**Servo actuator with planetary gearhead, 21:1**

**Who needs it**
- Packing plants that run and repair their own lines. Indexing and transfer axes need a compact servo motor with its gearhead.
- Their fitters must swap a unit with hand tools, and replace its position sensor without opening the gears or draining oil.

**Performance at the output**
- 11 N m continuous at standstill, 32 N m peak, 286 rpm; ratio 21:1, as the existing drive settings expect
- Backlash at most 5 arcmin
- Axial load 1,630 N
- Radial pull 47.5 mm in front of the output face: 1,630 N in peaks (about 110 N m of tilt), 700 N for 20,000 h at 100 rpm (about 48 N m)
- Position known over many turns after a power cut
- No holding brake

**Must fit**
- Machine: 64 mm H7 bore, eight M4 threads on a 79 mm circle; output face 19.5 mm in front of this mounting face
- Tools: flange to ISO 9409-1-31.5-7-M5
- Existing hubs: 18 mm shaft, 33 mm long, 6 mm key, M6 end thread, its tip 65 mm in front of the output face
- Drive: 560 V DC bus, 4 A peak, EnDat, winding temperature input
- Cables: M23 plugs, one power, one signal

**Limits**
- At most 155 mm behind the mounting face, inside a 95 mm circle; cable sockets on one side may reach 90 mm from the axis
- At most 3 kg, shaft included
- IP65, 0 to 40 °C, bolted to a metal machine plate
- No planned lubrication

**Business**
- 3,000 a year
- Works cost at most €850

**Our shop**
- We machine, cut gears, grind, wind and assemble. Suppliers cast, forge, mould, stamp, sinter, extrude, cut sheet, heat-treat and paint.

The designer's answer:

**What the hub does to the bearings**

The belt pull on the hub sets the output bearings. It acts 47.5 mm in front of the output face, well outside the body. I choose two angular contact bearings, 45 x 58 x 7, with 40° contact, one on each side of the output planets. Their middles are only 21 mm apart. Back to back, their load centres lie 64 mm apart, 10 mm in front of the face and 54 mm behind it. The front bearing then carries 1,630 x 101.6 / 64.2 = 2,580 N in peaks. Face to face, the centres would be 22 mm apart and the worst bearing would carry about 5,900 N, above its 5.6 kN dynamic rating. Back to back it is.

At 700 N the front bearing carries 1,110 N. (5,600 / 1,110)³ gives 128 million turns, or 21,000 h at 100 rpm. The peak pull would use the bearing up in 10 million turns, so it must stay a peak.

A preload ring with eight M3 screws is tightened solid onto the carrier's end. A shim under it, ground 0.01 mm thicker than the gauged gap, sets about 500 N of preload. The peak hub pull loads the screws most: the 40° contact turns it into about 1.14 x 2,580 = 2,900 N along the axis, or 370 N each.

Some machines take a flanged tool and others a hub. A shaft in one piece with the carrier would cost the flange, and a worn keyway would scrap the carrier. So the shaft is a C45 adapter on seven M5 screws and a dowel, and the plant can replace it alone. At its 22 mm root the peak pull bends it with 1,630 x 39.5 = 64 N m, or 62 MPa. The notch of its 0.4 mm fillet makes that some 190 MPa, against about 250 MPa that C45 endures.

**Twenty-one to one round a 51 mm ring**

The 95 mm circle and the 79 mm screw circle leave room for a ring gear of 51 mm pitch diameter. One stage of 21:1 would need a sun of 51 / 20 = 2.6 mm, and three planets would overlap. Two stages work: 1 + 102/24 gives 5.25 and 1 + 102/34 gives 4, exactly 21 together.

A separate motor with a coupling would suit repairs. But a clamp coupling and a shield of its own take some 25 mm more, and my body is already 137.5 mm long behind the mounting face. That would break the 155 mm limit. I press the first sun into the motor shaft instead.

At 32 N m, four output planets on a 17 mm radius load their pins with 32 / 0.017 / 4 = 471 N each, half from each mesh. The 5 mm pins are bought needle rollers. The planets run on needle cages straight on the pins.

The cost aim decides the teeth. Helical teeth would run quieter, but straight internal teeth come from a broach in one pass, and both rings have the same 102 teeth, so one broach cuts both. The rings are 42CrMo4, left at about 30 HRC, so no quench bends them after broaching. I estimate 450 MPa on their flanks at peak torque against 750 allowed, still to be tested. Suns and planets are 16MnCr5, hobbed and case-hardened, with ground bores and shanks but unground flanks. They are gauged, sorted and matched to each ring.

Backlash comes from 0.005 mm off each tooth and 0.003 to 0.005 mm of needle play. The output meshes give 0.010 / 17 rad, which is 2.0 arcmin. Needles there give up to 1.0, and the input stage, divided by four, 0.8. Before rounding, that sums to just under 3.9 at worst. It leaves only 0.014 mm of radial room in a mesh, so the pin holes of both carriers are held to 0.02 mm true position.

The output ring is cut into the gear housing. The input ring has to be separate, because the 58 mm rear bearing must pass its place and the teeth leave only 50.1 mm.

**Motor, heat and 560 V**

With 6% lost in the gears, I need 32 / 21 / 0.94 = 1.6 N m peak and 0.56 N m at standstill, and a top speed of 6,000 rpm. The stator is 53 mm across and 30 mm long, with twelve coils round an eight-pole ring magnet. The rotor is 29 mm over its band, with 0.5 mm of air gap. I estimate 0.7 N m at 1.1 A and 1.9 N m at 3.2 A, within the drive's 4 A. That constant gives about 330 V peak between lines at full speed, so the 560 V bus leaves 230 V for the winding's own voltage drop, still to be worked out from its inductance. Magnet poles skewed by 15°, one cogging period, smooth the torque.

Heat worries me more. Each phase is about 40 m of 0.265 mm wire, 12.5 Ω cold. Holding 11 N m takes 0.88 A, so some 30 W cold and 40 W hot must leave through the ribs, the body and the machine plate.

Moulded PPS insulators 3 mm thick keep the end turns off the steel. Aramid liners and wedges line and close the slots. The temperature sensor sits in a double sleeve, because its leads go to the drive's low-voltage input.

The shaft runs in a fixed 6901 in front and a 608 behind, which slides against a wave washer as the shaft warms.

**Bodies and cables**

A motor housing milled from bar would need its ribs, shield and socket pad cut on every unit. At 3,000 a year I have it and the cover die-cast in A380. That asks for draft, even walls and stock on the bored faces. It also keeps mass down. The intermediate ring between gears and motor carries the front rotor bearing and both face seals; it is turned from 6061. Laminations are stamped. Shim, connector plate and cover gasket are laser-cut, with no tooling.

Stator leads run straight back through windows in the rear shield to two latching connectors. The power socket's phase and sensor leads plug in there, its earth lead is screwed to the shield, and the encoder cable takes the window away from the phase leads. No wire crosses the turning output. The two M23 sockets sit side by side on a flat pad, and their elbows swivel to suit the cable run.

**Putting it together and opening it again**

The output carrier gets its front bearing, planets and pins, and slides into the gear housing from the front. From behind follow the rear bearing, shim and preload ring. Then come the input ring gear and the input stage. The finished motor is lowered on, its rotor held by a mandrel, and four M3 x 75 screws tie the body. Sockets, encoder, plugs and cover follow. Last come a leak test, synthetic oil for life and the shaft adapter.

For an encoder change, the fitter removes three cover screws, one plug, two mount screws and the central screw. The connector plate's inner edge clears the encoder by 1.2 mm and stays in place. A shaft seal keeps the oil on the gear side. The new encoder must be aligned to the magnet poles.

**Against the brief**

- Peak 32 N m: to be tested; I estimate 1.9 N m at the motor against 1.6 needed.
- Continuous 11 N m: to be tested for winding temperature on a machine plate at 40 °C, stopped where the phase away from the sensor carries 0.88 x 1.41 = 1.24 A and makes two thirds of the heat.
- Ratio: met, exactly 21. Speed: 6,000 / 21 = 286 rpm, to be tested under load.
- Backlash: 3.9 arcmin at worst by calculation, if the sorting holds; to be tested on every unit.
- Radial life: to be tested. I calculate 21,000 h for that pull alone, a thin margin; the preload isn't counted, and a steady axial load on top would shorten it. The life of both bearings with preload must be calculated before release, and a stronger pair fitted if it falls short.
- Radial peak and axial load: to be tested; the bearings' static rating needs confirming.
- Position after a power cut: met, the encoder counts 4,096 motor turns, which is 195 at the output.
- Interfaces, drive and plugs: met in size, with a 64 mm h7 pilot, eight holes on 79 mm, the face 19.5 mm ahead, the ISO flange, an 18 x 33 mm shaft ending at 65 mm, 3.2 of 4 A, EnDat and two M23 sockets. The shaft's tolerance must still be set to the hubs.
- Size: met with the sockets as set. 137.5 mm behind the mounting face, 86 mm across the flange, sockets to 81 mm from the axis; an elbow turned straight out sideways would pass 90 mm, so the fitter must be told not to.
- Mass: 2.4 to 2.6 kg estimated with the shaft; to be weighed.
- IP65: to be tested. Joints have O-rings or a gasket, shafts have lip seals, and the oil port and the output's centre are plugged.
- Lubrication: none planned; the life of the fill is to be tested.
- Cold start at 0 °C: not shown; the drag of the grade 220 oil has to be set against the motor's spare torque.
- Swap: met. Once the hub or tool is off, eight M4 screws and two plugs free the unit.
- Encoder change: met for tools and oil; the buyer has yet to confirm that the drive can set the new pole offset.
- Cost: not costed; every piece needs a price, summed against €850, before release. The shared broach, unground flanks and die-cast bodies serve it.

The weak spots are my own trades. Straight teeth will whine, near 1.9 kHz at full speed. The gears are matched sets, so a worn gear means a factory repair. Parting motor and gearhead opens the oil space and needs the mandrel. Without a brake, a load can drive the axis back when power goes. The brief wants none in the unit, so any axis that its load can turn needs a spring-applied brake on the machine, sized for that load, which takes room and money there. Mounting instructions, not in the model yet, must be packed with each unit, say so, and forbid running such an axis without one.

design.py (build123d, millimetres) builds the pieces and their assembly, and ends with product, the parts list, where each made piece names the folder of its shop programs. Its other words: bodies: what moves as one, the first standing still; joins: how the copies of a body hold; joints: a tree, each at 0 in the pose drawn; couples: gears, screws, belts and cables; cables: drawn only; order: each copy with the way it comes from, and how far; show: about six seconds of the product at work; stands: false if it is held, hung or bolted down; mounted: what a wall, door or bench holds; yearly: how many are made in a year; spec: the ratings, loads, sizes and flows of such a product; drives: what moves each axis; tools: tool points with their payload; tolerances: datums, sizes and fits that matter, by piece. Part 1 of 3:

FILE: design.py
"""Rotary servo actuator, size 004: synchronous motor, two planetary stages (21:1) and multiturn encoder in one body.

Names that end in _Z are stations: millimetres along the axis behind the output face. Angles count from +x, and the sockets lie at 180.
A turned outline is a list of corners from front to rear: (diameter, station) or (diameter, station, chamfer).
"""
import math

from build123d import *


# ---------------------------------------------------------------- outside
NOSE_Z, PILOT_Z, FLANGE_Z, FLARE_Z, RING_Z, MOTOR_Z, EASE_Z, SEAM_Z, END_Z = 3, 12.5, 19.5, 36, 46, 58.5, 104, 119, 157
NOSE_D, PILOT_D = 63, 64  # nose and h7 housing pilot
FLANGE_D, FLANGE_T, FLANGE_ROOT = 86, 4, 0.8
MOUNT_PCD, MOUNT_HOLE, MOUNT_N = 79, 4.5, 8
WAIST_D, FLARE_D, RING_D, BODY_D, SEAM_D, END_D = 70, 73.5, 74, 75, 74, 67
AXIS_HEIGHT = FLANGE_D / 2
LEAD, BREAK = 0.5, 0.3  # lead-in chamfer, broken edge
SLIP, PRESS, PIN_GRIP = 0.03, 0.03, 0.02  # off a pilot, onto a pressed shank, off the hole of a pressed dowel
CLOSE_SLIP = 0.01  # off a pilot that centres a mesh
ROLLER_GRIP, ROLLER_STOP, ROLLER_RUN_OUT = 0.01, 0.5, 1  # a planet pin's hole: reamed under the pin, drilled under the pin, drilled beyond it
JOURNAL_GRIP, MAIN_SEAT_GRIP, FIXED_SEAT_GRIP, LOOSE_SEAT_PLAY = 0.005, 0.01, 0.02, 0.01  # ball bearings: k5 under every turning ring; seats M6, P6 and G6
MAIN_JOURNAL_BAND, MAIN_SEAT_BAND = [-0.003, 0.008], [-0.014, 0.005]  # k5 and M6 at the output bearings, from the sizes as drawn
OUT_SUN_PRESS = 0.045  # h5 in an H6 bore: holds three times its peak torque at the loosest
END_PLAY = 0.1  # at each thrust washer
PIN_POSITION = 0.02  # true position of the holes of the planet pins and the index dowel
IN_FLANGE_BAND, IN_RECESS_BAND = 0.01, 0.02  # plus or minus, on the input ring gear's flange and on its recess: the flange always stands proud

# ---------------------------------------------------------------- output flange to ISO 9409-1-31.5-7-M5
OUT_D, OUT_BORE, OUT_PCD, OUT_PLACES = 40, 20, 31.5, 8
OUT_THREAD, OUT_THREAD_DEPTH, INDEX_D, INDEX_DEPTH = 5, 7, 5, 8
OUT_TAP_DEPTH = OUT_THREAD_DEPTH + 1.2  # with the tap's lead
INDEX_ANGLE = 22.5  # from a planet, so that the threads pass between the pins
OUT_ANGLES = [INDEX_ANGLE + 360 / OUT_PLACES * k for k in range(1, OUT_PLACES)]
OUT_TURN = 90 - INDEX_ANGLE  # the index bore stands at the top
CAP_W, CAP_Z = 4, 5

# ---------------------------------------------------------------- gearing: (1 + 102/24) x (1 + 102/34) = 21
MODULE, PRESSURE_ANGLE = 0.5, 20
# Backlash at the flange is 3.6 arcmin: 2.0 from the output meshes, 0.8 from their needles and 0.8 from the input stage.
# The flanks are not ground, so the hardened suns and planets are gauged against a master, sorted, and matched to each ring
THINNING, NEEDLE_PLAY = 0.005, 0.004  # off each tooth; across a planet's bearing: bore and pin are gauged, and get the needle sort that leaves 0.003 to 0.005
RACEWAY_BAND = [-0.007, 0.002]  # a planet's bore is K6, since needles are sorted under size only
RING_TEETH, ROOT_ROUND = 102, MODULE / 2
IN_SUN_TEETH, IN_PLANET_TEETH, IN_PLANETS, IN_WIDTH = 24, 39, 3, 7.6
OUT_SUN_TEETH, OUT_PLANET_TEETH, OUT_PLANETS, OUT_WIDTH = 34, 34, 4, 11
IN_RATIO, OUT_RATIO = 1 + RING_TEETH / IN_SUN_TEETH, 1 + RING_TEETH / OUT_SUN_TEETH
IN_ORBIT, OUT_ORBIT = MODULE * (IN_SUN_TEETH + IN_PLANET_TEETH) / 2, MODULE * (OUT_SUN_TEETH + OUT_PLANET_TEETH) / 2
RING_TIP_D, RING_ROOT_D, RING_RELIEF_D = MODULE * (RING_TEETH - 1.8), MODULE * (RING_TEETH + 2.5), 53.5
SUN_EXTRA = 0.3  # a sun is so much wider than its planets at each side
WASHER_PLAY = 0.2  # round a washer in its recess

# ---------------------------------------------------------------- output stage
MAIN_BORE, MAIN_OD, MAIN_W, MAIN_BALL, MAIN_BALLS = 45, 58, 7, 4, 28  # angular contact bearings 71809 B, back to back: their load centres lie 64 apart
FRONT_MAIN_Z, REAR_MAIN_Z = 8, 29
LAND_Z, SHIM_Z = FRONT_MAIN_Z + MAIN_W, REAR_MAIN_Z + MAIN_W
COLLAR_D, OUT_SEAL_OD, OUT_SEAL_W, OUT_SEAL_Z = 50, 60, 4, NOSE_Z + BREAK
CARRIER_END_Z = SHIM_Z + 1
PRELOAD = 0.01  # the shim is ground so much thicker than the gauged gap, for 500 N; the preload ring is screwed solid onto the carrier
SHIM_BORE, SHIM_D, SHIM_T = MAIN_BORE + 0.2, COLLAR_D - 0.5, CARRIER_END_Z - SHIM_Z + PRELOAD
PRELOAD_END_Z, PRELOAD_PILOT_D, PRELOAD_PILOT_L = CARRIER_END_Z + 2.8, 24, 1.2
PRELOAD_PCD, PRELOAD_SCREWS, PRELOAD_THREAD, PRELOAD_TAP_DEPTH, SUNK_HEAD_D, HEAD_SINK = 37, 8, 3, 6.5, 6.72, 0.1  # ISO 10642
PRELOAD_ANGLES = [360 / PRELOAD_SCREWS * (k + 0.5) for k in range(PRELOAD_SCREWS)]
OUT_PIN_D, OUT_PIN_L, OUT_NEEDLE_OD, OUT_CAGE_W, OUT_WASHER_D, OUT_WASHER_T = 5, 23.8, 8, 10, 10, 1
OUT_PLANET_Z = (LAND_Z + REAR_MAIN_Z - OUT_WIDTH) / 2
OUT_WINDOW_W, OUT_WINDOW_H, OUT_WINDOW_R = 20, OUT_CAGE_W + 2 * (OUT_WASHER_T + END_PLAY), 2.5
OUT_WINDOW_Z = OUT_PLANET_Z + OUT_WIDTH / 2
OUT_PIN_Z = CARRIER_END_Z - LEAD - OUT_PIN_L
SUN_ROOM_D, HUB_ROOM_D = 19, 20.2
OIL_THREAD, OIL_Z, OIL_ANGLE, OIL_SEAT_D, OIL_SEAT_R = 4, 38.5, 292.5, 10, 34.5

# ---------------------------------------------------------------- input stage
THRUST_BORE, THRUST_D, THRUST_T = 20, 28, 0.5  # DIN 988
REAR_THRUST_BORE, REAR_THRUST_D, REAR_THRUST_T = 25, 35, 1  # it covers the ends of the planet pins
FRONT_THRUST_Z, THRUST_PILOT_L = PRELOAD_END_Z - 0.3, 0.7  # the front washer lies in a recess of the preload ring, the rear one on a pilot of the carrier
IN_CARRIER_D, IN_FRONT_CHEEK, IN_REAR_CHEEK, IN_HUB_D, IN_HUB_Z, IN_CARRIER_BORE, IN_BORE_Z = 41, 3.5, 3, 19.6, 33.5, 15, 43
IN_PIN_D, IN_PIN_L, IN_NEEDLE_OD, IN_CAGE_W, IN_WASHER_D, IN_WASHER_T = 4, 13.8, 7, 7, 8, 0.5
IN_WINDOW_W, IN_WINDOW_H, IN_WINDOW_R = 23.5, IN_CAGE_W + 2 * (IN_WASHER_T + END_PLAY), 2  # the corners' rounds stay clear of the planets' teeth
IN_CARRIER_Z = FRONT_THRUST_Z + THRUST_T + 2 * END_PLAY
IN_CARRIER_END_Z = IN_CARRIER_Z + IN_FRONT_CHEEK + IN_WINDOW_H + IN_REAR_CHEEK
IN_PIN_Z = IN_CARRIER_END_Z - END_PLAY - IN_PIN_L
IN_WINDOW_Z = IN_CARRIER_Z + IN_FRONT_CHEEK + IN_WINDOW_H / 2
IN_PLANET_Z = IN_WINDOW_Z - IN_WIDTH / 2
OUT_SUN_Z, OUT_SUN_NECK, OUT_SUN_SHANK, OUT_SUN_END_Z = OUT_PLANET_Z - SUN_EXTRA, 15, 12, IN_BORE_Z - 0.2
IN_SUN_Z, IN_SUN_NECK, IN_SUN_SHANK, IN_SUN_END_Z = IN_PLANET_Z - SUN_EXTRA, 10, 7, 61
IN_RING_Z, IN_RING_TEETH_Z, IN_RING_END_Z, IN_RING_PILOT = 41, 43.5, 52, 58.5
IN_FLANGE_Z, IN_FLANGE_D, IN_FLANGE_ROOM_D, IN_FLANGE_HOLE, IN_FLANGE_PROUD = 44, 68.8, 69, 3.2, 0.04  # the tie screws clamp the ring gear by this flange, so no press bends its teeth
IN_TURN = 30

# ---------------------------------------------------------------- body joints
CORD, GLAND_DEPTH = 1, 0.78  # O-rings, squeezed 22%
PILOT_GLANDS_Z, PILOT_GLAND_W, FRONT_GLAND_D, REAR_GLAND_D, FACE_GLAND_W = (42, 48.5), 1.3, 71, 72, 1.5  # each ring is stretched onto its groove's inner wall, and stays there
TIE_PCD, TIE_THREAD, TIE_HOLE, TIE_L, TIE_SEAT_D, TIE_DEPTH = 64, 3, 3.4, 75, 6, 7.5  # a screw enters 5
TIE_ANGLES = (45, 135, 225, 315)
DOWEL_D, DOWEL_L, DOWEL_ANGLE, DOWEL_HOLE, DOWEL_DEPTH = 3, 24, 90, 3.1, 5.5  # the dowel only clocks the housings; their pilots centre them
SPIGOT_D, SPIGOT_END_Z = 54, 61.5

# ---------------------------------------------------------------- rotor
SHAFT_Z, SHAFT_D, SHAFT_SHOULDER_D, SHAFT_END_Z = 53, 12, 14.5, 123
IN_SEAL_OD, IN_SEAL_W, IN_SEAL_Z = 22, 4, 56.5
FIXED_OD, FIXED_W, FIXED_Z = 24, 6, 62  # bearing 6901, clearance C3; the thin aluminium boss takes three quarters of the outer ring's press
LOOSE_BORE, LOOSE_OD, LOOSE_W, LOOSE_Z = 8, 22, 7, 104.5  # bearing 608
CREEP_GLAND_D, CREEP_GLAND_Z = 23.7, LOOSE_Z + (LOOSE_W - PILOT_GLAND_W) / 2  # an O-ring, squeezed 15%, lets the 608 slide and keeps it from creeping round
SHAFT_CLIP_GROOVE, SHAFT_CLIP_T, BORE_CLIP_GROOVE, BORE_CLIP_T, CLIP_PLAY = 11.5, 1, 25.2, 1.2, 0.1  # DIN 471, DIN 472
WAVE_OD, WAVE_ID, WAVE_T, WAVE_H = 21.6, 17.8, 0.3, 1.2  # 2.06 high when free
FRONT_BOSS_D, FRONT_BOSS_END_Z = 28, 71.2
CORE_D, CORE_STOP_D, CORE_STOP_W = 24, 27, 1
POLES, MAGNET_T, BAND_T, BOND = 8, 2.2, 0.25, 0.05
POLE_SKEW = 15  # the ring magnet's poles twist by one cogging period over the stack, which leaves 3% of torque ripple
ENCODER_STUB_D, ENCODER_THREAD, ENCODER_THREAD_DEPTH = 6, 3, 8

# ---------------------------------------------------------------- stator
STACK_Z, SHEETS, SHEET_T = 72, 60, 0.5
STACK_L = SHEETS * SHEET_T
STACK_END_Z = STACK_Z + STACK_L
STATOR_D, STATOR_BORE, SLOTS, TOOTH_W, SLOT_MOUTH, SHOE_R, YOKE_R, SLOT_CORNER = 53, 30, 12, 4, 2.4, 16.3, 23, 0.4
PEG_R, PEG_HOLE, PEG_D, PEG_L, PEGS = 24, 1.5, 1.3, 1.5, 6  # two on each phase, in the yoke behind the teeth's roots
EAR_GAP, EAR_W, EAR_H = 6.4, 2, 1.5  # two ears key the stack to a rib of the housing
INSULATOR_T = 3  # the creepage from the end turns to the stack
INSULATOR_D, INSULATOR_BORE, INSULATOR_WALL, INSULATOR_H, INSULATOR_GAP = 49.4, 30.6, 1.1, 5.5, 4
WOUND_L = STACK_L + 2 * INSULATOR_T
LINER_T, LINER_LIP_R, WEDGE_T = 0.2, 15.2, 0.25
COIL_IN_R, COIL_OUT_R, COIL_IN_BUILD, COIL_OUT_BUILD = 16.9, 22.1, 1.5, 2.85  # they leave the winding needle a lane of 1.6
SENSOR_D, SENSOR_L, SLEEVE_D, SLEEVE_L, SENSOR_ANGLE = 1.6, 4, 2.6, 5, 165

# ---------------------------------------------------------------- motor housing
STOCK, CAST_FILLET = 0.5, 0.6  # on the machined faces of the die castings, in their inside corners
PAD_X, PAD_W, PAD_L, PAD_CORNER, PAD_BLEND, PAD_SIDE_DRAFT, PAD_END_DRAFT = 38, 52, 25.6, 1.5, 2, 6, 1.5
SOCKET_Y, SOCKET_Z = 13, 105.5
MOULD_LINE_W, MOULD_LINE_H = 2, 0.15
ROOM_D, ROOM_DRAFT, RIB_W, RIB_TIP_R, RIB_FILLET = 69.9, 1.2, 4.2, 26.1, 2.2  # at the front face
RIB_ANGLES = (0, 30, 60, 90, 120, 180, 240, 270, 300, 330)  # they carry the stator
PAD_RIB_W, PAD_RIB_X = 9.4, 31.4  # takes the inner socket screws
SHIELD_Z, SHIELD_END_Z, TIE_SEAT_Z = 111, 114.3, 114  # the rear bearing shield is cast in
TIE_BOSS_Z, TIE_BOSS_R, TIE_BOSS_W, TIE_BOSS_ARC, TIE_BOSS_STARTS = 108, 33.5, 9.2, 10, (45, 125, 225, 305)  # from each tie screw to the rib beside it
REAR_ROOM_D, REAR_DRAFT = 68.6, 3
HUB_D, HUB_Z, HUB_END_Z, HUB_HOLE = 27.6, 104, 115, 17.4
WAY_W, WAY_L, WINDOW_X, WINDOW_Y, WINDOW_D = 13, 16, 23.3, 12.5, 13  # for the leads
POST_R, POST_D, ENCODER_Z, ENCODER_ANGLES, EARTH_ANGLE, STANDOFF_ANGLE, POST_THREAD = 22, 7, 116, (90, 270), 240, 180, 3
POST_ANGLES = (*ENCODER_ANGLES, EARTH_ANGLE, STANDOFF_ANGLE)
COVER_BOSS_W, COVER_PILOT_D = 7, 60
GASKET_D, GASKET_PLAY, GASKET_HOLE, GASKET_T, GASKET_SEAT = 72.6, 0.2, 2.7, 1, 0.8  # squeezed 20% when the cover meets the rim
SMALL_THREAD, SMALL_HOLE, SOCKET_THREAD_DEPTH, COVER_THREAD_DEPTH = 2.5, 2.9, 4.8, 6
SOCKET_SCREW_L, COVER_SCREW_L = 6, 10
LUG_T, LOCK_WASHER_T = 0.75, 0.8  # under the earth screw

# ---------------------------------------------------------------- cover
RELIEF_H, RELIEF_TIP_R, RELIEF_NOTCH_R, RELIEF_BULGE, DIMPLE_R, DIMPLE_L, DIMPLE_W, DIMPLE_DEPTH = 0.7, 20.5, 8.5, (14.5, 5), 11.5, 14, 6.4, 0.5
COVER_L, COVER_EDGE, COVER_WALL = END_Z - RELIEF_H - SEAM_Z, 1.5, 2.5
COVER_PCD, COVER_SCREWS, COVER_SEAT = 68, 3, 4
CHANNEL_FRONT, CHANNEL_REAR, CHANNEL_FLANK, CHANNEL_R, CHANNEL_EDGE = (30.3, 7.4), (28.3, 8.2), 25, 3, 0.8  # radius and width of the floor
COVER_ROOM_D, COVER_ROOM_END_D, CHANNEL_BACK_FRONT, CHANNEL_BACK_REAR = 67.2, 62.6, (28, 10), (26, 11.2)
LUG_W, LUG_L = 6, 2.5  # three lugs form the pilot
LABEL_SIDE, LABEL_Z, FOIL_T = 11.5, 108.8, 0.1

# ---------------------------------------------------------------- M23 x 1 angled sockets and encoder
SOCKET_SQUARE, SOCKET_HOLES, SOCKET_FLANGE_T, SOCKET_BASE_H, SOCKET_NECK_D, SOCKET_BORE = 25.6, 19.8, 2, 12, 21, 17
FLUTE_SPAN, FLUTE_W, FLUTE_DEPTH, FLUTE_FROM = 11, 1.4, 0.35, 2.5
ELBOW_H, ELBOW_D, ELBOW_COLLAR_D, ELBOW_COLLAR, ELBOW_COLLAR_W, ELBOW_L = 27.3, 25.6, 27.2, 19.5, 5.5, 41
PLUG_THREAD, MOUTH_D, CRIMP_FROM, INSERT_FROM, INSERT_TO = 23, 20, 12, 16, 28
BEAD_FROM, BEAD_W, BEAD_D = 18, 1.5, 21  # holds the insert in the elbow
SIGNAL_SWIVEL, POWER_SWIVEL = 9, 3
POWER_PINS = [(0, 0, 2), *[(6.3, a, 2) for a in (30, 90, 150)], *[(6.5, a, 1) for a in (210, 250, 290, 330)]]  # radius, angle, diameter
SIGNAL_PINS = [(0, 0, 1), *[(3.3, 72 * k, 1) for k in range(5)], *[(6.5, 210 + 30 * k, 1) for k in range(11)]]
ENCODER_D, ENCODER_L, ENCODER_SHAFT_D, ENCODER_SHAFT_L, MOUNT_T, BOARD_T, HEADER_R, HEADER_ANGLE = 35, 27, 10, 12, 0.4, 1.6, 10, 135

# ---------------------------------------------------------------- plugs between the stator and the power socket
STANDOFF_L, STANDOFF_AF, STANDOFF_STUD, STANDOFF_DEPTH = 15, 5.5, 5, 6
PLATE_Z, PLATE_T, PLATE_IN_R, PLATE_OUT_R, PLATE_FROM, PLATE_TO, PLATE_CORNER = ENCODER_Z + STANDOFF_L, 1.5, 18.7, 27.7, 142, 226, 2
CONNECTOR_R, PHASE_CONNECTOR, SENSOR_CONNECTOR = 23, (206, 3), (158, 2)  # angle and number of ways
CONTACT_PITCH, CONNECTOR_T, CONNECTOR_BELOW, CONNECTOR_ABOVE, PLUG_NOSE, PLUG_BODY = 3, 4.4, 6, 9, 5, 6
ARM_T, BARB, EAR_ROOM, CUTOUT_PLAY = 0.5, 0.5, 0.8, 0.2

# ---------------------------------------------------------------- shaft adapter
STUB_D, STUB_L = 18, 65
ADAPTER_D, ADAPTER_T, ADAPTER_SPIGOT_L, ADAPTER_HOLE, ADAPTER_FILLET = 42, 8, 3, 5.5, 0.4
SHOULDER_D, SHOULDER_Z, END_THREAD, END_THREAD_DEPTH = 22, -32, 6, 16  # a hub is drawn against the shoulder by a screw in the end thread, DIN 332-2
KEY_W, KEY_L, KEY_DEPTH, KEY_Z = 6, 25, 3.5, -47.5  # DIN 6885 A

# ---------------------------------------------------------------- turned outlines
MAIN_JOURNAL, FIXED_JOURNAL, LOOSE_JOURNAL = MAIN_BORE + JOURNAL_GRIP, SHAFT_D + JOURNAL_GRIP, LOOSE_BORE + JOURNAL_GRIP
MAIN_SEAT, FIXED_SEAT, LOOSE_SEAT = MAIN_OD - MAIN_SEAT_GRIP, FIXED_OD - FIXED_SEAT_GRIP, LOOSE_OD + LOOSE_SEAT_PLAY


def gland(d, floor_d, z):
    """The corners of an O-ring's groove in a round face."""
    return [(d, z), (floor_d, z), (floor_d, z + PILOT_GLAND_W), (d, z + PILOT_GLAND_W)]


GEAR_HOUSING_OUTSIDE = [
    (NOSE_D, NOSE_Z, LEAD), (NOSE_D, PILOT_Z - 1), (PILOT_D, PILOT_Z), (PILOT_D, FLANGE_Z),
    (FLANGE_D, FLANGE_Z, BREAK), (FLANGE_D, FLANGE_Z + FLANGE_T, LEAD), (WAIST_D, FLANGE_Z + FLANGE_T),
    (WAIST_D, FLARE_Z), (FLARE_D, RING_Z - 2), (FLARE_D, RING_Z, BREAK)]
GEAR_HOUSING_BORE = [  # the planets find the teeth's lead-in cone 4 before the front bearing finds its seat
    (OUT_SEAL_OD, NOSE_Z, LEAD), (OUT_SEAL_OD, OUT_SEAL_Z + OUT_SEAL_W), (MAIN_SEAT, OUT_SEAL_Z + OUT_SEAL_W, BREAK), (MAIN_SEAT, LAND_Z),
    (RING_RELIEF_D, LAND_Z), (RING_RELIEF_D, LAND_Z + LEAD), (RING_TIP_D, OUT_PLANET_Z),
    (RING_TIP_D, REAR_MAIN_Z - 1), (RING_RELIEF_D, REAR_MAIN_Z - 1), (RING_RELIEF_D, REAR_MAIN_Z), (MAIN_SEAT, REAR_MAIN_Z),
    (MAIN_SEAT, SHIM_Z), (IN_RING_PILOT, SHIM_Z + 1), (IN_RING_PILOT, IN_FLANGE_Z, LEAD), (IN_FLANGE_ROOM_D, IN_FLANGE_Z), (IN_FLANGE_ROOM_D, RING_Z, 0.2)]
OUT_CARRIER_OUTSIDE = [(OUT_D, 0, LEAD), (OUT_D, NOSE_Z), (COLLAR_D, NOSE_Z, LEAD), (COLLAR_D, FRONT_MAIN_Z), (MAIN_JOURNAL, FRONT_MAIN_Z), (MAIN_JOURNAL, CARRIER_END_Z, BREAK)]
OUT_CARRIER_BORE = [
    (OUT_BORE, 0, LEAD), (OUT_BORE, CAP_Z + CAP_W), (SUN_ROOM_D, CAP_Z + CAP_W), (SUN_ROOM_D, OUT_WINDOW_Z), (HUB_ROOM_D, OUT_WINDOW_Z),
    (HUB_ROOM_D, CARRIER_END_Z - PRELOAD_PILOT_L - BREAK), (PRELOAD_PILOT_D, CARRIER_END_Z - PRELOAD_PILOT_L - BREAK), (PRELOAD_PILOT_D, CARRIER_END_Z, BREAK)]
PRELOAD_OUTSIDE = [(PRELOAD_PILOT_D - SLIP, CARRIER_END_Z - PRELOAD_PILOT_L, BREAK), (PRELOAD_PILOT_D - SLIP, CARRIER_END_Z), (COLLAR_D, CARRIER_END_Z, BREAK), (COLLAR_D, PRELOAD_END_Z, BREAK)]
PRELOAD_BORE = [
    (HUB_ROOM_D, CARRIER_END_Z - PRELOAD_PILOT_L, BREAK), (HUB_ROOM_D, FRONT_THRUST_Z, BREAK), (THRUST_D + 2 * WASHER_PLAY, FRONT_THRUST_Z), (THRUST_D + 2 * WASHER_PLAY, PRELOAD_END_Z)]
THRUST_PILOT_D, THRUST_PILOT_Z = REAR_THRUST_BORE - 0.1, IN_CARRIER_END_Z + THRUST_PILOT_L
IN_CARRIER_OUTSIDE = [
    (IN_HUB_D, IN_HUB_Z, LEAD), (IN_HUB_D, IN_CARRIER_Z), (IN_CARRIER_D, IN_CARRIER_Z, BREAK), (IN_CARRIER_D, IN_CARRIER_END_Z, BREAK),
    (THRUST_PILOT_D, IN_CARRIER_END_Z), (THRUST_PILOT_D, THRUST_PILOT_Z, 0.2)]
IN_CARRIER_BORES = [
    (OUT_SUN_SHANK, IN_HUB_Z, LEAD), (OUT_SUN_SHANK, IN_BORE_Z), (IN_CARRIER_BORE, IN_BORE_Z), (IN_CARRIER_BORE, THRUST_PILOT_Z, LEAD)]
IN_PILOT, IN_GLAND_D, IN_FLANGE_END_Z = IN_RING_PILOT - CLOSE_SLIP, IN_RING_PILOT - 2 * GLAND_DEPTH, RING_Z + IN_FLANGE_PROUD
IN_RING_OUTSIDE = [
    (IN_PILOT, IN_RING_Z, BREAK), *gland(IN_PILOT, IN_GLAND_D, PILOT_GLANDS_Z[0]), (IN_PILOT, IN_FLANGE_Z), (IN_FLANGE_D, IN_FLANGE_Z, BREAK),
    (IN_FLANGE_D, IN_FLANGE_END_Z, BREAK), (IN_PILOT, IN_FLANGE_END_Z), *gland(IN_PILOT, IN_GLAND_D, PILOT_GLANDS_Z[1]), (IN_PILOT, IN_RING_END_Z, LEAD)]
IN_RING_BORE = [(RING_RELIEF_D, IN_RING_Z, BREAK), (RING_RELIEF_D, IN_RING_TEETH_Z), (RING_TIP_D, IN_RING_TEETH_Z), (RING_TIP_D, IN_RING_END_Z, BREAK)]
FLOOR_Z = IN_CARRIER_END_Z + REAR_THRUST_T + 2 * END_PLAY
BORE_CLIP_Z = FIXED_Z + FIXED_W
RING_OUTSIDE = [
    (RING_D, RING_Z, 0.2), (BODY_D, MOTOR_Z, 0.2), (SPIGOT_D - SLIP, MOTOR_Z), (SPIGOT_D - SLIP, SPIGOT_END_Z, LEAD), (FRONT_BOSS_D, SPIGOT_END_Z), (FRONT_BOSS_D, FRONT_BOSS_END_Z, BREAK)]
RING_BORE = [
    (IN_RING_PILOT + 0.6, RING_Z), (IN_RING_PILOT, RING_Z + 1), (IN_RING_PILOT, IN_RING_END_Z + 0.2), (IN_CARRIER_D + 4, IN_RING_END_Z + 0.2, BREAK),
    (IN_CARRIER_D + 4, FLOOR_Z), (IN_SEAL_OD, FLOOR_Z, BREAK), (IN_SEAL_OD, IN_SEAL_Z + IN_SEAL_W),
    (IN_SEAL_OD - 2, IN_SEAL_Z + IN_SEAL_W), (IN_SEAL_OD - 2, FIXED_Z), (FIXED_SEAT, FIXED_Z), (FIXED_SEAT, BORE_CLIP_Z), (BORE_CLIP_GROOVE, BORE_CLIP_Z),
    (BORE_CLIP_GROOVE, BORE_CLIP_Z + BORE_CLIP_T + CLIP_PLAY), (FIXED_SEAT, BORE_CLIP_Z + BORE_CLIP_T + CLIP_PLAY), (FIXED_SEAT, FRONT_BOSS_END_Z, BREAK)]
SHAFT_CLIP_Z = FIXED_Z - SHAFT_CLIP_T
SHAFT_OUTSIDE = [
    (SHAFT_D - 1.2, SHAFT_Z), (SHAFT_D, SHAFT_Z + 1.5), (SHAFT_D, SHAFT_CLIP_Z - CLIP_PLAY), (SHAFT_CLIP_GROOVE, SHAFT_CLIP_Z - CLIP_PLAY), (SHAFT_CLIP_GROOVE, FIXED_Z),
    (FIXED_JOURNAL, FIXED_Z), (FIXED_JOURNAL, BORE_CLIP_Z), (SHAFT_SHOULDER_D, BORE_CLIP_Z), (SHAFT_SHOULDER_D, STACK_Z), (CORE_D, STACK_Z, BREAK), (CORE_D, STACK_END_Z),
    (CORE_STOP_D, STACK_END_Z), (CORE_STOP_D, STACK_END_Z + CORE_STOP_W, BREAK), (LOOSE_BORE + 3, STACK_END_Z + CORE_STOP_W), (LOOSE_BORE + 3, LOOSE_Z),
    (LOOSE_JOURNAL, LOOSE_Z), (LOOSE_JOURNAL, LOOSE_Z + LOOSE_W + 1, LEAD), (ENCODER_STUB_D - 0.01, LOOSE_Z + LOOSE_W + 1), (ENCODER_STUB_D - 0.01, SHAFT_END_Z, BREAK)]
SUN_BORE_DEPTH = IN_SUN_END_Z + 1 - SHAFT_Z
ADAPTER_OUTSIDE = [
    (STUB_D, -STUB_L, LEAD), (STUB_D, SHOULDER_Z), (SHOULDER_D, SHOULDER_Z, BREAK), (SHOULDER_D, -ADAPTER_T),
    (ADAPTER_D, -ADAPTER_T, LEAD), (ADAPTER_D, 0, LEAD), (OUT_BORE - SLIP, 0), (OUT_BORE - SLIP, ADAPTER_SPIGOT_L, LEAD)]
MOTOR_FRONT_BORE = [(SPIGOT_D, MOTOR_Z, LEAD), (SPIGOT_D, STACK_Z - 3), (STATOR_D, STACK_Z - 1), (STATOR_D, STACK_END_Z)]
MOTOR_BEARING_BORE = [(LOOSE_SEAT, HUB_Z, LEAD), *gland(LOOSE_SEAT, CREEP_GLAND_D, CREEP_GLAND_Z), (LOOSE_SEAT, LOOSE_Z + LOOSE_W + WAVE_H)]
MOTOR_REAR_BORE = [(COVER_PILOT_D, ENCODER_Z), (COVER_PILOT_D, SEAM_Z - GASKET_SEAT, BREAK), (GASKET_D, SEAM_Z - GASKET_SEAT), (GASKET_D, SEAM_Z)]


def tip_d(teeth):
    return MODULE * (teeth + 2)


def planet_outline(teeth, width, needle_od, cage_w, washer_d):
    """The bore is the needles' raceway; a recess at each end holds a thrust washer."""
    bore, seat, recess = needle_od, washer_d + WASHER_PLAY, (width - cage_w) / 2
    return [(tip_d(teeth), 0, BREAK), (tip_d(teeth), width, BREAK)], [(seat, 0), (seat, recess), (bore, recess, 0.2), (bore, width - recess, 0.2), (seat, width - recess), (seat, width)]


def sun_outline(teeth, z, width, neck, shoulder_z, shank, end_z):
    rear = z + width + 2 * SUN_EXTRA
    return [(tip_d(teeth), z, BREAK), (tip_d(teeth), rear, BREAK), (neck, rear), (neck, shoulder_z), (shank, shoulder_z), (shank, end_z, LEAD)]


OUT_PLANET_OUTLINE = planet_outline(OUT_PLANET_TEETH, OUT_WIDTH, OUT_NEEDLE_OD, OUT_CAGE_W, OUT_WASHER_D)
IN_PLANET_OUTLINE = planet_outline(IN_PLANET_TEETH, IN_WIDTH, IN_NEEDLE_OD, IN_CAGE_W, IN_WASHER_D)
OUT_SUN_OUTSIDE = sun_outline(OUT_SUN_TEETH, OUT_SUN_Z, OUT_WIDTH, OUT_SUN_NECK, IN_HUB_Z, OUT_SUN_SHANK + OUT_SUN_PRESS, OUT_SUN_END_Z)
IN_SUN_OUTSIDE = sun_outline(IN_SUN_TEETH, IN_SUN_Z, IN_WIDTH, IN_SUN_NECK, SHAFT_Z, IN_SUN_SHANK + PRESS, IN_SUN_END_Z)

PITCH = {2.5: 0.45, 3: 0.5, 4: 0.7, 5: 0.8, 6: 1}
BASE = (Align.CENTER, Align.CENTER, Align.MIN)


# ================================================================ sketches and features that several pieces share
def polar(r, angle):
    return r * math.cos(math.radians(angle)), r * math.sin(math.radians(angle))


def corners(outside, bore=None):
    """The closed half section as (diameter, station), with its chamfers; without a bore it is solid to the axis."""
    loop = [*outside, *reversed(bore or [(0, outside[0][1]), (0, outside[-1][1])])]
    points = []
    for before, (d, z, *size), after in zip(loop[-1:] + loop, loop, loop[1:] + loop[:1]):
        for other in (before, after) if size else ():
            share = size[0] / math.hypot((other[0] - d) / 2, other[1] - z)
            points.append((d + (other[0] - d) * share, z + (other[1] - z) * share))
        points += [] if size else [(d, z)]
    return points


def half_section(outside, bore=None, datum=0):
    """The sketch that a turned piece is revolved from; the station datum becomes its z = 0."""
    with BuildSketch(Plane.XZ, mode=Mode.PRIVATE) as section:
        with BuildLine():
            Polyline([(d / 2, z - datum) for d, z in corners(outside, bore)], close=True)
        make_face()
    return section.sketch


def bored_out(bore, datum):
    """The section of what a boring bar takes out: its chamfers open outward."""
    wide = max(corner[0] for corner in bore) + 4
    edge = [p for p in corners([(wide, bore[0][1]), (wide, bore[-1][1])], bore) if p[0] < wide]
    return half_section(edge[::-1], datum=datum)


def involute_flank(teeth, low_r, high_r, thinning, arcs):
    """The ends and middles of the arcs that follow one flank of the tooth on +x, as (radius, angle)."""
    pitch_r = MODULE * teeth / 2
    base_r = pitch_r * math.cos(math.radians(PRESSURE_ANGLE))

    def unwound(r):
        angle = math.acos(min(base_r / r, 1))
        return math.tan(angle) - angle

    def half(r):
        return math.degrees((math.pi * MODULE / 2 - thinning) / (2 * pitch_r) + unwound(pitch_r) - unwound(r))

    return [(r, half(r)) for r in (low_r + (high_r - low_r) * k / (2 * arcs) for k in range(2 * arcs + 1))]


def gear_outline(teeth, low_d, high_d, thinning, arcs):
    """The sketch of an involute wheel with round roots, with a tooth on +x."""
    flank = involute_flank(teeth, low_d / 2 + ROOT_ROUND, high_d / 2, thinning, arcs)
    (foot_r, foot), (tip_r, tip) = flank[0], flank[-1]
    with BuildLine(mode=Mode.PRIVATE) as tooth:
        for side in (-1, 1):
            for k in range(arcs):
                ThreePointArc([polar(r, side * half) for r, half in flank[2 * k:2 * k + 3]])
        ThreePointArc([polar(tip_r, side * tip) for side in (-1, 0, 1)])
        ThreePointArc(polar(foot_r, foot), polar(low_d / 2, 180 / teeth), polar(foot_r, 360 / teeth - foot))
    return Face(Wire([edge.rotate(Axis.Z, angle) for angle in around(teeth) for edge in tooth.edges()]))


def outer_teeth(teeth):
    return gear_outline(teeth, MODULE * (teeth - 2.5), tip_d(teeth) + 0.02, THINNING, 2)


def ring_gaps():
    return gear_outline(RING_TEETH, RING_TIP_D - 2 * ROOT_ROUND - 0.1, RING_ROOT_D, -THINNING, 1)


def drill_depth(d, depth):
    """How deep the full diameter of the tap drill goes under a thread of that depth."""
    return depth + 2.5 * PITCH[d]


def blind_hole(d, depth, drill_d=None, drilled=None):
    """A tapped or reamed hole from z = 0 down, over its drilled hole and the drill's 140 degree point."""
    drill_d, drilled = drill_d or d - PITCH[d], drilled or drill_depth(d, depth)
    point = drill_d / 2 * math.tan(math.radians(20))
    with BuildPart(mode=Mode.PRIVATE) as hole:
        revolve(half_section([(drill_d, -drilled), (drill_d, -depth), (d, -depth), (d, -0.2), (d + 0.4, 0)], [(0, -drilled - point), (0, 0)]), Axis.Z)
    return hole.part


def reamed_hole(d, depth, under=0):
    return blind_hole(d - under, depth, d - 0.2, depth + 0.6)


def roller_hole(d, depth):
    """A planet pin's hole: the pin stops on the step where the reamer ends."""
    return blind_hole(d - ROLLER_GRIP, depth, d - ROLLER_STOP, depth + ROLLER_RUN_OUT)


def drilled_hole(d, depth):
    with BuildPart(mode=Mode.PRIVATE) as hole:
        revolve(half_section([(d, -depth), (d, -0.2), (d + 0.4, 0)], [(0, -depth - d / 2 * math.tan(math.radians(20))), (0, 0)]), Axis.Z)
    return hole.part


def spots(r, angles, z, facing=1):
    """Places on a circle; facing -1 turns them toward the output."""
    return [Location((*polar(r, a), z), (0 if facing > 0 else 180, 0, 0)) for a in angles]


def around(count, first=0):
    return [first + 360 / count * k for k in range(count)]


def shoulder_root(part, z):
    return part.edges().filter_by(GeomType.CIRCLE).filter_by_position(Axis.Z, z - 0.1, z + 0.1).sort_by(SortBy.RADIUS)[0]


def flat_ring(bore, d, t):
    with BuildPart() as ring:
        with BuildSketch():
            Circle(d / 2)
            Circle(bore / 2, mode=Mode.SUBTRACT)
        extrude(amount=t)
    return ring.part


# ================================================================ gearhead
def make_gear_housing():
    with BuildPart() as housing:
        revolve(half_section(GEAR_HOUSING_OUTSIDE, GEAR_HOUSING_BORE, NOSE_Z), Axis.Z)
        fillet(shoulder_root(housing, FLANGE_Z + FLANGE_T - NOSE_Z), FLANGE_ROOT)
        with Locations(spots(MOUNT_PCD / 2, around(MOUNT_N), FLANGE_Z + FLANGE_T / 2 - NOSE_Z)):
            Cylinder(MOUNT_HOLE / 2, FLANGE_T, mode=Mode.SUBTRACT)
        with Locations(spots(TIE_PCD / 2, TIE_ANGLES, IN_FLANGE_Z - NOSE_Z)):
            add(blind_hole(TIE_THREAD, TIE_DEPTH), mode=Mode.SUBTRACT)
        with Locations(spots(TIE_PCD / 2, [DOWEL_ANGLE], IN_FLANGE_Z - NOSE_Z)):
            add(drilled_hole(DOWEL_HOLE, DOWEL_DEPTH), mode=Mode.SUBTRACT)
        with Locations(Plane((*polar(OIL_SEAT_R, OIL_ANGLE), OIL_Z - NOSE_Z), z_dir=(*polar(1, OIL_ANGLE), 0))):  # oil port
            Cylinder(OIL_SEAT_D / 2, 3, align=BASE, mode=Mode.SUBTRACT)
            Cylinder(OIL_THREAD / 2, 2 * (OIL_SEAT_R - MAIN_OD / 2 + 1), mode=Mode.SUBTRACT)
        extrude(Pos(0, 0, LAND_Z - NOSE_Z) * ring_gaps(), amount=REAR_MAIN_Z - LAND_Z, dir=(0, 0, 1), mode=Mode.SUBTRACT)
    return housing.part


def make_output_carrier():
    with BuildPart() as carrier:
        revolve(half_section(OUT_CARRIER_OUTSIDE, OUT_CARRIER_BORE), Axis.Z)
        for angle in (0, 90):  # two windows across, for four planets
            with BuildSketch(Plane((0, 0, OUT_WINDOW_Z), x_dir=(*polar(1, angle + 90), 0), z_dir=(*polar(1, angle), 0))):
                RectangleRounded(OUT_WINDOW_W, OUT_WINDOW_H, OUT_WINDOW_R)
            extrude(amount=COLLAR_D / 2, both=True, mode=Mode.SUBTRACT)
        with Locations(spots(OUT_ORBIT, around(OUT_PLANETS), CARRIER_END_Z)):
            add(roller_hole(OUT_PIN_D, CARRIER_END_Z - OUT_PIN_Z), mode=Mode.SUBTRACT)
        with Locations(spots(PRELOAD_PCD / 2, PRELOAD_ANGLES, CARRIER_END_Z)):
            add(blind_hole(PRELOAD_THREAD, PRELOAD_TAP_DEPTH), mode=Mode.SUBTRACT)
        with Locations(spots(OUT_PCD / 2, OUT_ANGLES, 0, -1)):
            add(blind_hole(OUT_THREAD, OUT_TAP_DEPTH), mode=Mode.SUBTRACT)
        with Locations(spots(OUT_PCD / 2, [INDEX_ANGLE], 0, -1)):
            add(reamed_hole(INDEX_D, INDEX_DEPTH), mode=Mode.SUBTRACT)
    return carrier.part


def make_bearing_shim():
    return flat_ring(SHIM_BORE, SHIM_D, SHIM_T)


def make_preload_ring():
    with BuildPart() as ring:
        revolve(half_section(PRELOAD_OUTSIDE, PRELOAD_BORE, CARRIER_END_Z), Axis.Z)
        with Locations(spots(PRELOAD_PCD / 2, PRELOAD_ANGLES, PRELOAD_END_Z - CARRIER_END_Z)):
            CounterSinkHole(TIE_HOLE / 2, SUNK_HEAD_D / 2 + HEAD_SINK, counter_sink_angle=90)
    return ring.part


def planet(teeth, width, outline):
    with BuildPart() as wheel:
        revolve(half_section(*outline), Axis.Z)
        extrude(outer_teeth(teeth), amount=width, dir=(0, 0, 1), mode=Mode.INTERSECT)
    return wheel.part


def make_output_planet():
    return planet(OUT_PLANET_TEETH, OUT_WIDTH, OUT_PLANET_OUTLINE)


def make_input_planet():
    return planet(IN_PLANET_TEETH, IN_WIDTH, IN_PLANET_OUTLINE)


def sun(teeth, outside):
    with BuildPart() as pinion:
        revolve(half_section(outside, datum=outside[0][1]), Axis.Z)
        extrude(outer_teeth(teeth), amount=outside[-1][1] - outside[0][1], dir=(0, 0, 1), mode=Mode.INTERSECT)
    return pinion.part


def make_output_sun():
    return sun(OUT_SUN_TEETH, OUT_SUN_OUTSIDE)


def make_input_sun():
    return sun(IN_SUN_TEETH, IN_SUN_OUTSIDE)


def make_input_carrier():
    with BuildPart() as carrier:
        revolve(half_section(IN_CARRIER_OUTSIDE, IN_CARRIER_BORES, IN_CARRIER_Z), Axis.Z)
        for angle in around(IN_PLANETS):
            with BuildSketch(Plane((0, 0, IN_WINDOW_Z - IN_CARRIER_Z), x_dir=(*polar(1, angle + 90), 0), z_dir=(*polar(1, angle), 0))):
                RectangleRounded(IN_WINDOW_W, IN_WINDOW_H, IN_WINDOW_R)
            extrude(amount=IN_CARRIER_D, mode=Mode.SUBTRACT)
        with Locations(spots(IN_ORBIT, around(IN_PLANETS), IN_CARRIER_END_Z - IN_CARRIER_Z)):
            add(roller_hole(IN_PIN_D, IN_CARRIER_END_Z - IN_PIN_Z), mode=Mode.SUBTRACT)
    return carrier.part


def make_input_ring_gear():
    with BuildPart() as ring:
        revolve(half_section(IN_RING_OUTSIDE, IN_RING_BORE, IN_RING_Z), Axis.Z)
        for d, angles in ((IN_FLANGE_HOLE, TIE_ANGLES), (DOWEL_HOLE, [DOWEL_ANGLE])):
            with Locations(spots(TIE_PCD / 2, angles, IN_FLANGE_END_Z - IN_RING_Z)):
                Hole(d / 2)
        extrude(ring_gaps(), amount=IN_RING_END_Z - IN_RING_Z, dir=(0, 0, 1), mode=Mode.SUBTRACT)
    return ring.part


def make_intermediate_ring():
    length = MOTOR_Z - RING_Z
    with BuildPart() as ring:
        revolve(half_section(RING_OUTSIDE, RING_BORE, RING_Z), Axis.Z)
        for d, z in ((FRONT_GLAND_D, 0), (REAR_GLAND_D, length - GLAND_DEPTH)):  # an O-ring groove in each face
            with BuildSketch(Plane.XY.offset(z)):
                Circle((d + FACE_GLAND_W) / 2)
                Circle((d - FACE_GLAND_W) / 2, mode=Mode.SUBTRACT)
            extrude(amount=GLAND_DEPTH, mode=Mode.SUBTRACT)
        with Locations(spots(TIE_PCD / 2, TIE_ANGLES, length)):
            Hole(TIE_HOLE / 2)
        with Locations(spots(TIE_PCD / 2, [DOWEL_ANGLE], length)):
            CounterSinkHole((DOWEL_D - PIN_GRIP) / 2, DOWEL_D / 2 + 0.2, counter_sink_angle=90)
    return ring.part


def make_shaft_adapter():
    with BuildPart() as adapter:
        revolve(half_section(ADAPTER_OUTSIDE), Axis.Z)
        fillet([shoulder_root(adapter, z) for z in (SHOULDER_Z, -ADAPTER_T)], ADAPTER_FILLET)
        with Locations(spots(0, [0], -STUB_L, -1)):
            add(blind_hole(END_THREAD, END_THREAD_DEPTH), mode=Mode.SUBTRACT)
        with Locations(spots(OUT_PCD / 2, around(OUT_PLACES, 90)[1:], 0)):
            Hole(ADAPTER_HOLE / 2)
        with Locations(spots(OUT_PCD / 2, [90], 0)):
            CounterSinkHole((INDEX_D - PIN_GRIP) / 2, INDEX_D / 2 + 0.2, counter_sink_angle=90)
        with BuildSketch(Plane.XZ.offset(STUB_D / 2 - KEY_DEPTH)), Locations((0, KEY_Z)):
            SlotOverall(KEY_L - PRESS, KEY_W - PRESS, rotation=90)  # P9
        extrude(amount=KEY_DEPTH, mode=Mode.SUBTRACT)
    return adapter.part


# ================================================================ motor
def make_rotor_shaft():
    with BuildPart() as shaft:
        revolve(half_section(SHAFT_OUTSIDE, datum=SHAFT_Z), Axis.Z)
        with Locations(spots(0, [0], 0, -1)):
            add(reamed_hole(IN_SUN_SHANK, SUN_BORE_DEPTH), mode=Mode.SUBTRACT)
        with Locations((0, 0, SHAFT_END_Z - SHAFT_Z)):
            add(blind_hole(ENCODER_THREAD, ENCODER_THREAD_DEPTH), mode=Mode.SUBTRACT)
    return shaft.part


def slot_outline(inset=0, shoe_r=SHOE_R):
    """The winding room of the slot on +x, between two parallel-sided teeth."""
    with BuildSketch(mode=Mode.PRIVATE) as slot:
        Circle(YOKE_R - inset)
        Circle(shoe_r + inset, mode=Mode.SUBTRACT)
        apex = (TOOTH_W / 2 + inset) / math.sin(math.pi / SLOTS)
        reach, flare = polar(STATOR_D, 180 / SLOTS)
        Polygon((apex, 0), (apex + reach, -flare), (apex + reach, flare), align=None, mode=Mode.INTERSECT)
        fillet(slot.vertices(), SLOT_CORNER + LINER_T - inset)
    return slot.sketch


def star_outline(d, bore, shoe_r=SHOE_R):
    """Yoke and twelve teeth, the first on +x."""
    with BuildSketch(mode=Mode.PRIVATE) as star:
        Circle(d / 2)
        Circle(bore / 2, mode=Mode.SUBTRACT)
        with PolarLocations(0, SLOTS, 180 / SLOTS):
            add(slot_outline(shoe_r=shoe_r), mode=Mode.SUBTRACT)
        with PolarLocations(shoe_r, SLOTS, 180 / SLOTS):
            Rectangle(2 * (shoe_r - STATOR_BORE / 2 + 1), SLOT_MOUTH, mode=Mode.SUBTRACT)
    return star.sketch


def make_lamination():
    with BuildPart() as lamination:
        with BuildSketch():
            add(star_outline(STATOR_D - BOND, STATOR_BORE))
            with Locations([(STATOR_D / 2, side * (EAR_GAP + EAR_W) / 2) for side in (-1, 1)]):
                RectangleRounded(2 * EAR_H, EAR_W, SLOT_CORNER)
            with PolarLocations(PEG_R, PEGS):  # stacking pilots, which then take the insulators' pegs
                Circle(PEG_HOLE / 2, mode=Mode.SUBTRACT)
        extrude(amount=SHEET_T)
    return lamination.part


def make_coil_insulator():
    with BuildPart() as insulator:
        extrude(star_outline(INSULATOR_D, INSULATOR_BORE), amount=INSULATOR_T, dir=(0, 0, 1))
        with BuildSketch(Plane.XY.offset(INSULATOR_T)):
            Circle(INSULATOR_D / 2 - 0.2)  # the rim outside the coils, open over each slot for the leads
            Circle(INSULATOR_D / 2 - 0.2 - INSULATOR_WALL, mode=Mode.SUBTRACT)
            with PolarLocations(INSULATOR_D / 2, SLOTS, 180 / SLOTS):
                Rectangle(4 * INSULATOR_WALL, INSULATOR_GAP, mode=Mode.SUBTRACT)
            with PolarLocations(INSULATOR_BORE / 2 + INSULATOR_WALL / 2 + 0.1, SLOTS):  # a horn keeps each coil off the rotor
                RectangleRounded(INSULATOR_WALL, TOOTH_W - 0.4, 0.3)
        extrude(amount=INSULATOR_H - INSULATOR_T, taper=1)
        with BuildSketch(), PolarLocations(PEG_R, PEGS):
            Circle(PEG_D / 2)
        extrude(amount=-PEG_L, taper=1)
    return insulator.part


def skin_outline(front, rear):
    return [(BODY_D, front), (BODY_D, EASE_Z), (SEAM_D, SEAM_Z), (SEAM_D, rear)]

def motor_skin():
    """The outside of the die casting, with stock on both ends and on the socket pad."""
    middle = SOCKET_Z - MOTOR_Z
    with BuildPart(mode=Mode.PRIVATE) as skin:
        revolve(half_section(skin_outline(MOTOR_Z - STOCK, SEAM_Z + 2 * PAD_BLEND), datum=MOTOR_Z), Axis.Z)
        for depth in (-STOCK, PAD_X / 2):
            with BuildSketch(Plane((depth - PAD_X, 0, middle), x_dir=(0, 1, 0), z_dir=(1, 0, 0))):
                RectangleRounded(PAD_W + 2 * depth * math.tan(math.radians(PAD_SIDE_DRAFT)), PAD_L + 2 * depth * math.tan(math.radians(PAD_END_DRAFT)), PAD_CORNER)
        loft(ruled=True)
        fillet([e for e in skin.edges(Select.NEW) if e.center().X < -PAD_X / 2], PAD_BLEND)
        split(bisect_by=Plane.XY.offset(SEAM_Z + STOCK - MOTOR_Z), keep=Keep.BOTTOM)
        for angle in (90, 270):  # the die's parting leaves a low ridge, which runs out where the body eases
            for z, sunk in ((MOTOR_Z - STOCK, 0), (EASE_Z - 1, 0), (LABEL_Z - 1, 0.5)):
                with BuildSketch(Plane.XY.offset(z - MOTOR_Z)), PolarLocations(BODY_D / 2 - sunk, 1, angle):
                    Polygon((MOULD_LINE_H, 0), (-MOULD_LINE_H, MOULD_LINE_W), (-1, 0), (-MOULD_LINE_H, -MOULD_LINE_W), align=None)
            loft(ruled=True)
    return skin.part


def motor_front_room():
    """The stator's room between its ribs, and the cored bearing seat."""
    hub = HUB_Z - MOTOR_Z
    with BuildPart(mode=Mode.PRIVATE) as room:
        with BuildSketch(Plane.XY.offset(-STOCK)) as section:
            Circle(ROOM_D / 2)
            with Locations([Rot(0, 0, a) * Pos(RIB_TIP_R, 0) for a in RIB_ANGLES]):
                Rectangle(ROOM_D / 4, RIB_W, align=(Align.MIN, Align.CENTER), mode=Mode.SUBTRACT)
            with Locations((-PAD_RIB_X, 0)):
                Rectangle(ROOM_D / 4, PAD_RIB_W, align=(Align.MAX, Align.CENTER), mode=Mode.SUBTRACT)
            fillet([v for v in section.vertices() if math.hypot(v.X, v.Y) > ROOM_D / 2 - 0.1], RIB_FILLET)
            fillet([v for v in section.vertices() if abs(v.X + PAD_RIB_X) < 0.01 and abs(v.Y) < RIB_W], 1.5)
        extrude(amount=SHIELD_Z - MOTOR_Z + STOCK, taper=ROOM_DRAFT)
        fillet(room.faces().sort_by(Axis.Z)[-1].edges(), CAST_FILLET)
        for start in TIE_BOSS_STARTS:
            with BuildSketch(Plane.XY.offset(TIE_SEAT_Z - MOTOR_Z)):
                SlotArc(Edge.make_circle(TIE_BOSS_R, start_angle=start, end_angle=start + TIE_BOSS_ARC), TIE_BOSS_W)
            extrude(amount=TIE_SEAT_Z - TIE_BOSS_Z, dir=(0, 0, -1), taper=REAR_DRAFT, mode=Mode.SUBTRACT)
        revolve(half_section([(HUB_D, hub - STOCK), (HUB_D + 0.6, SHIELD_Z - 1 - MOTOR_Z), (HUB_D + 2.6, SHIELD_Z - MOTOR_Z)]), Axis.Z, mode=Mode.SUBTRACT)
        revolve(half_section([(LOOSE_OD - 0.8, HUB_Z - STOCK), (LOOSE_OD - 1.6, MOTOR_BEARING_BORE[-1][1] - STOCK)], datum=MOTOR_Z), Axis.Z)
    return room.part


def motor_rear_room():
    """The encoder's room behind the shield, with the two windows and the shaft's hole."""
    shield, depth = SHIELD_END_Z - MOTOR_Z, SEAM_Z + STOCK - SHIELD_END_Z
    with BuildPart(mode=Mode.PRIVATE) as room:
        with BuildSketch(Plane.XY.offset(shield + depth).reverse()) as section:
            Circle(REAR_ROOM_D / 2)
            with PolarLocations(COVER_PILOT_D / 2 - 0.4, COVER_SCREWS):
                RectangleRounded(ROOM_D / 4, COVER_BOSS_W, 1, align=(Align.MIN, Align.CENTER), mode=Mode.SUBTRACT)
            with Locations((0.6 - PAD_RIB_X, 0)):
                RectangleRounded(ROOM_D / 4, PAD_RIB_W + 1.6, 1, align=(Align.MAX, Align.CENTER), mode=Mode.SUBTRACT)
            fillet([v for v in section.vertices() if math.hypot(v.X, v.Y) > REAR_ROOM_D / 2 - 0.1], 1.2)
        extrude(amount=depth, taper=REAR_DRAFT)
        fillet(room.faces().sort_by(Axis.Z)[0].edges(), CAST_FILLET)
        revolve(half_section([(HUB_D + 1.6, SHIELD_END_Z), (HUB_D - 1, HUB_END_Z)], datum=MOTOR_Z), Axis.Z, mode=Mode.SUBTRACT)
        with Locations(spots(POST_R, POST_ANGLES, shield)):
            Cone(POST_D / 2 + 0.4, POST_D / 2, ENCODER_Z + STOCK - SHIELD_END_Z, align=BASE, mode=Mode.SUBTRACT)
        fillet([wire.edge() for wire in room.faces().sort_by(Axis.Z)[0].inner_wires()], CAST_FILLET)
        with Locations([(-WINDOW_X, side * WINDOW_Y, SHIELD_Z - MOTOR_Z) for side in (-1, 1)]):
            Cone(WINDOW_D / 2 - 0.2, WINDOW_D / 2, SHIELD_END_Z - SHIELD_Z, align=BASE)
        revolve(half_section([(HUB_HOLE, MOTOR_BEARING_BORE[-1][1] - STOCK), (HUB_HOLE + 0.4, HUB_END_Z)], datum=MOTOR_Z), Axis.Z)
    return room.part


def socket_ways():
    with BuildPart(mode=Mode.PRIVATE) as ways:
        with BuildSketch(Plane((-PAD_X - STOCK, 0, SOCKET_Z - MOTOR_Z), x_dir=(0, 1, 0), z_dir=(1, 0, 0))), Locations((-SOCKET_Y, 0), (SOCKET_Y, 0)):
            SlotOverall(WAY_L, WAY_W, rotation=90)
        extrude(amount=PAD_X + STOCK - WINDOW_X, taper=2)
    return ways.part


SOCKET_SCREWS = [(side * SOCKET_Y + dy * SOCKET_HOLES / 2, SOCKET_Z + dz * SOCKET_HOLES / 2) for side in (1, -1) for dy in (-1, 1) for dz in (-1, 1)]  # y, station


def make_motor_housing():
    length = SEAM_Z - MOTOR_Z
    with BuildPart() as housing:
        add(motor_skin())
        for room in (motor_front_room(), motor_rear_room(), socket_ways()):
            add(room, mode=Mode.SUBTRACT)
        with Locations((-PAD_X, 0, 0)):  # both ends and the pad are faced
            Box(2 * BODY_D, 2 * BODY_D, length, align=(Align.MIN, Align.CENTER, Align.MIN), mode=Mode.INTERSECT)
        for bore in (MOTOR_FRONT_BORE, MOTOR_BEARING_BORE, MOTOR_REAR_BORE):
            revolve(bored_out(bore, MOTOR_Z), Axis.Z, mode=Mode.SUBTRACT)
        with Locations((0, 0, HUB_Z - 1 - MOTOR_Z)):
            Cylinder(HUB_D / 2 + 1, 1, align=BASE, mode=Mode.SUBTRACT)
        with Locations(spots(TIE_PCD / 2, TIE_ANGLES, TIE_SEAT_Z - MOTOR_Z)):
            Cylinder(TIE_SEAT_D / 2, SEAM_Z - TIE_SEAT_Z, align=BASE, mode=Mode.SUBTRACT)
            Hole(TIE_HOLE / 2, TIE_SEAT_Z - TIE_BOSS_Z + 0.5)
        with Locations(spots(POST_R, POST_ANGLES, ENCODER_Z - MOTOR_Z)):
            Hole(POST_THREAD / 2, ENCODER_Z - SHIELD_Z + 0.1)
        with Locations(spots(COVER_PCD / 2, around(COVER_SCREWS), length - GASKET_SEAT)):
            add(blind_hole(SMALL_THREAD, COVER_THREAD_DEPTH), mode=Mode.SUBTRACT)
        with Locations(spots(TIE_PCD / 2, [DOWEL_ANGLE], 0, -1)):
            add(drilled_hole(DOWEL_HOLE, DOWEL_DEPTH), mode=Mode.SUBTRACT)
        with Locations([Location((-PAD_X, y, z - MOTOR_Z), (0, -90, 0)) for y, z in SOCKET_SCREWS]):
            add(blind_hole(SMALL_THREAD, SOCKET_THREAD_DEPTH), mode=Mode.SUBTRACT)
    return housing.part


def make_connector_plate():
    with BuildPart() as plate:
        with BuildSketch() as outline:
            Circle(PLATE_OUT_R)
            Circle(PLATE_IN_R, mode=Mode.SUBTRACT)
            Polygon((0, 0), polar(2 * PLATE_OUT_R, PLATE_FROM), polar(2 * PLATE_OUT_R, PLATE_TO), align=None, mode=Mode.INTERSECT)
            fillet(outline.vertices(), PLATE_CORNER)
            for angle, ways in (PHASE_CONNECTOR, SENSOR_CONNECTOR):
                with PolarLocations(CONNECTOR_R, 1, angle):
                    Rectangle(CONNECTOR_T + CUTOUT_PLAY, connector_w(ways) + 2 * EAR_ROOM + CUTOUT_PLAY, mode=Mode.SUBTRACT)
            with Locations(polar(POST_R, STANDOFF_ANGLE)):
                Circle(TIE_HOLE / 2, mode=Mode.SUBTRACT)
        extrude(amount=PLATE_T)
    return plate.part


# ================================================================ cover
def channel_outline(floor_r, width, radius):
    """A screw channel on +x, with a flat floor and flanks that open outward."""
    depth = SEAM_D / 2 + 2 - floor_r
    mouth = width / 2 + depth * math.tan(math.radians(CHANNEL_FLANK))
    with BuildSketch(mode=Mode.PRIVATE) as channel:
        Polygon((floor_r, -width / 2), (floor_r + depth, -mouth), (floor_r + depth, mouth), (floor_r, width / 2), align=None)
        fillet(channel.vertices().group_by(Axis.X)[0], radius)
    return channel.sketch
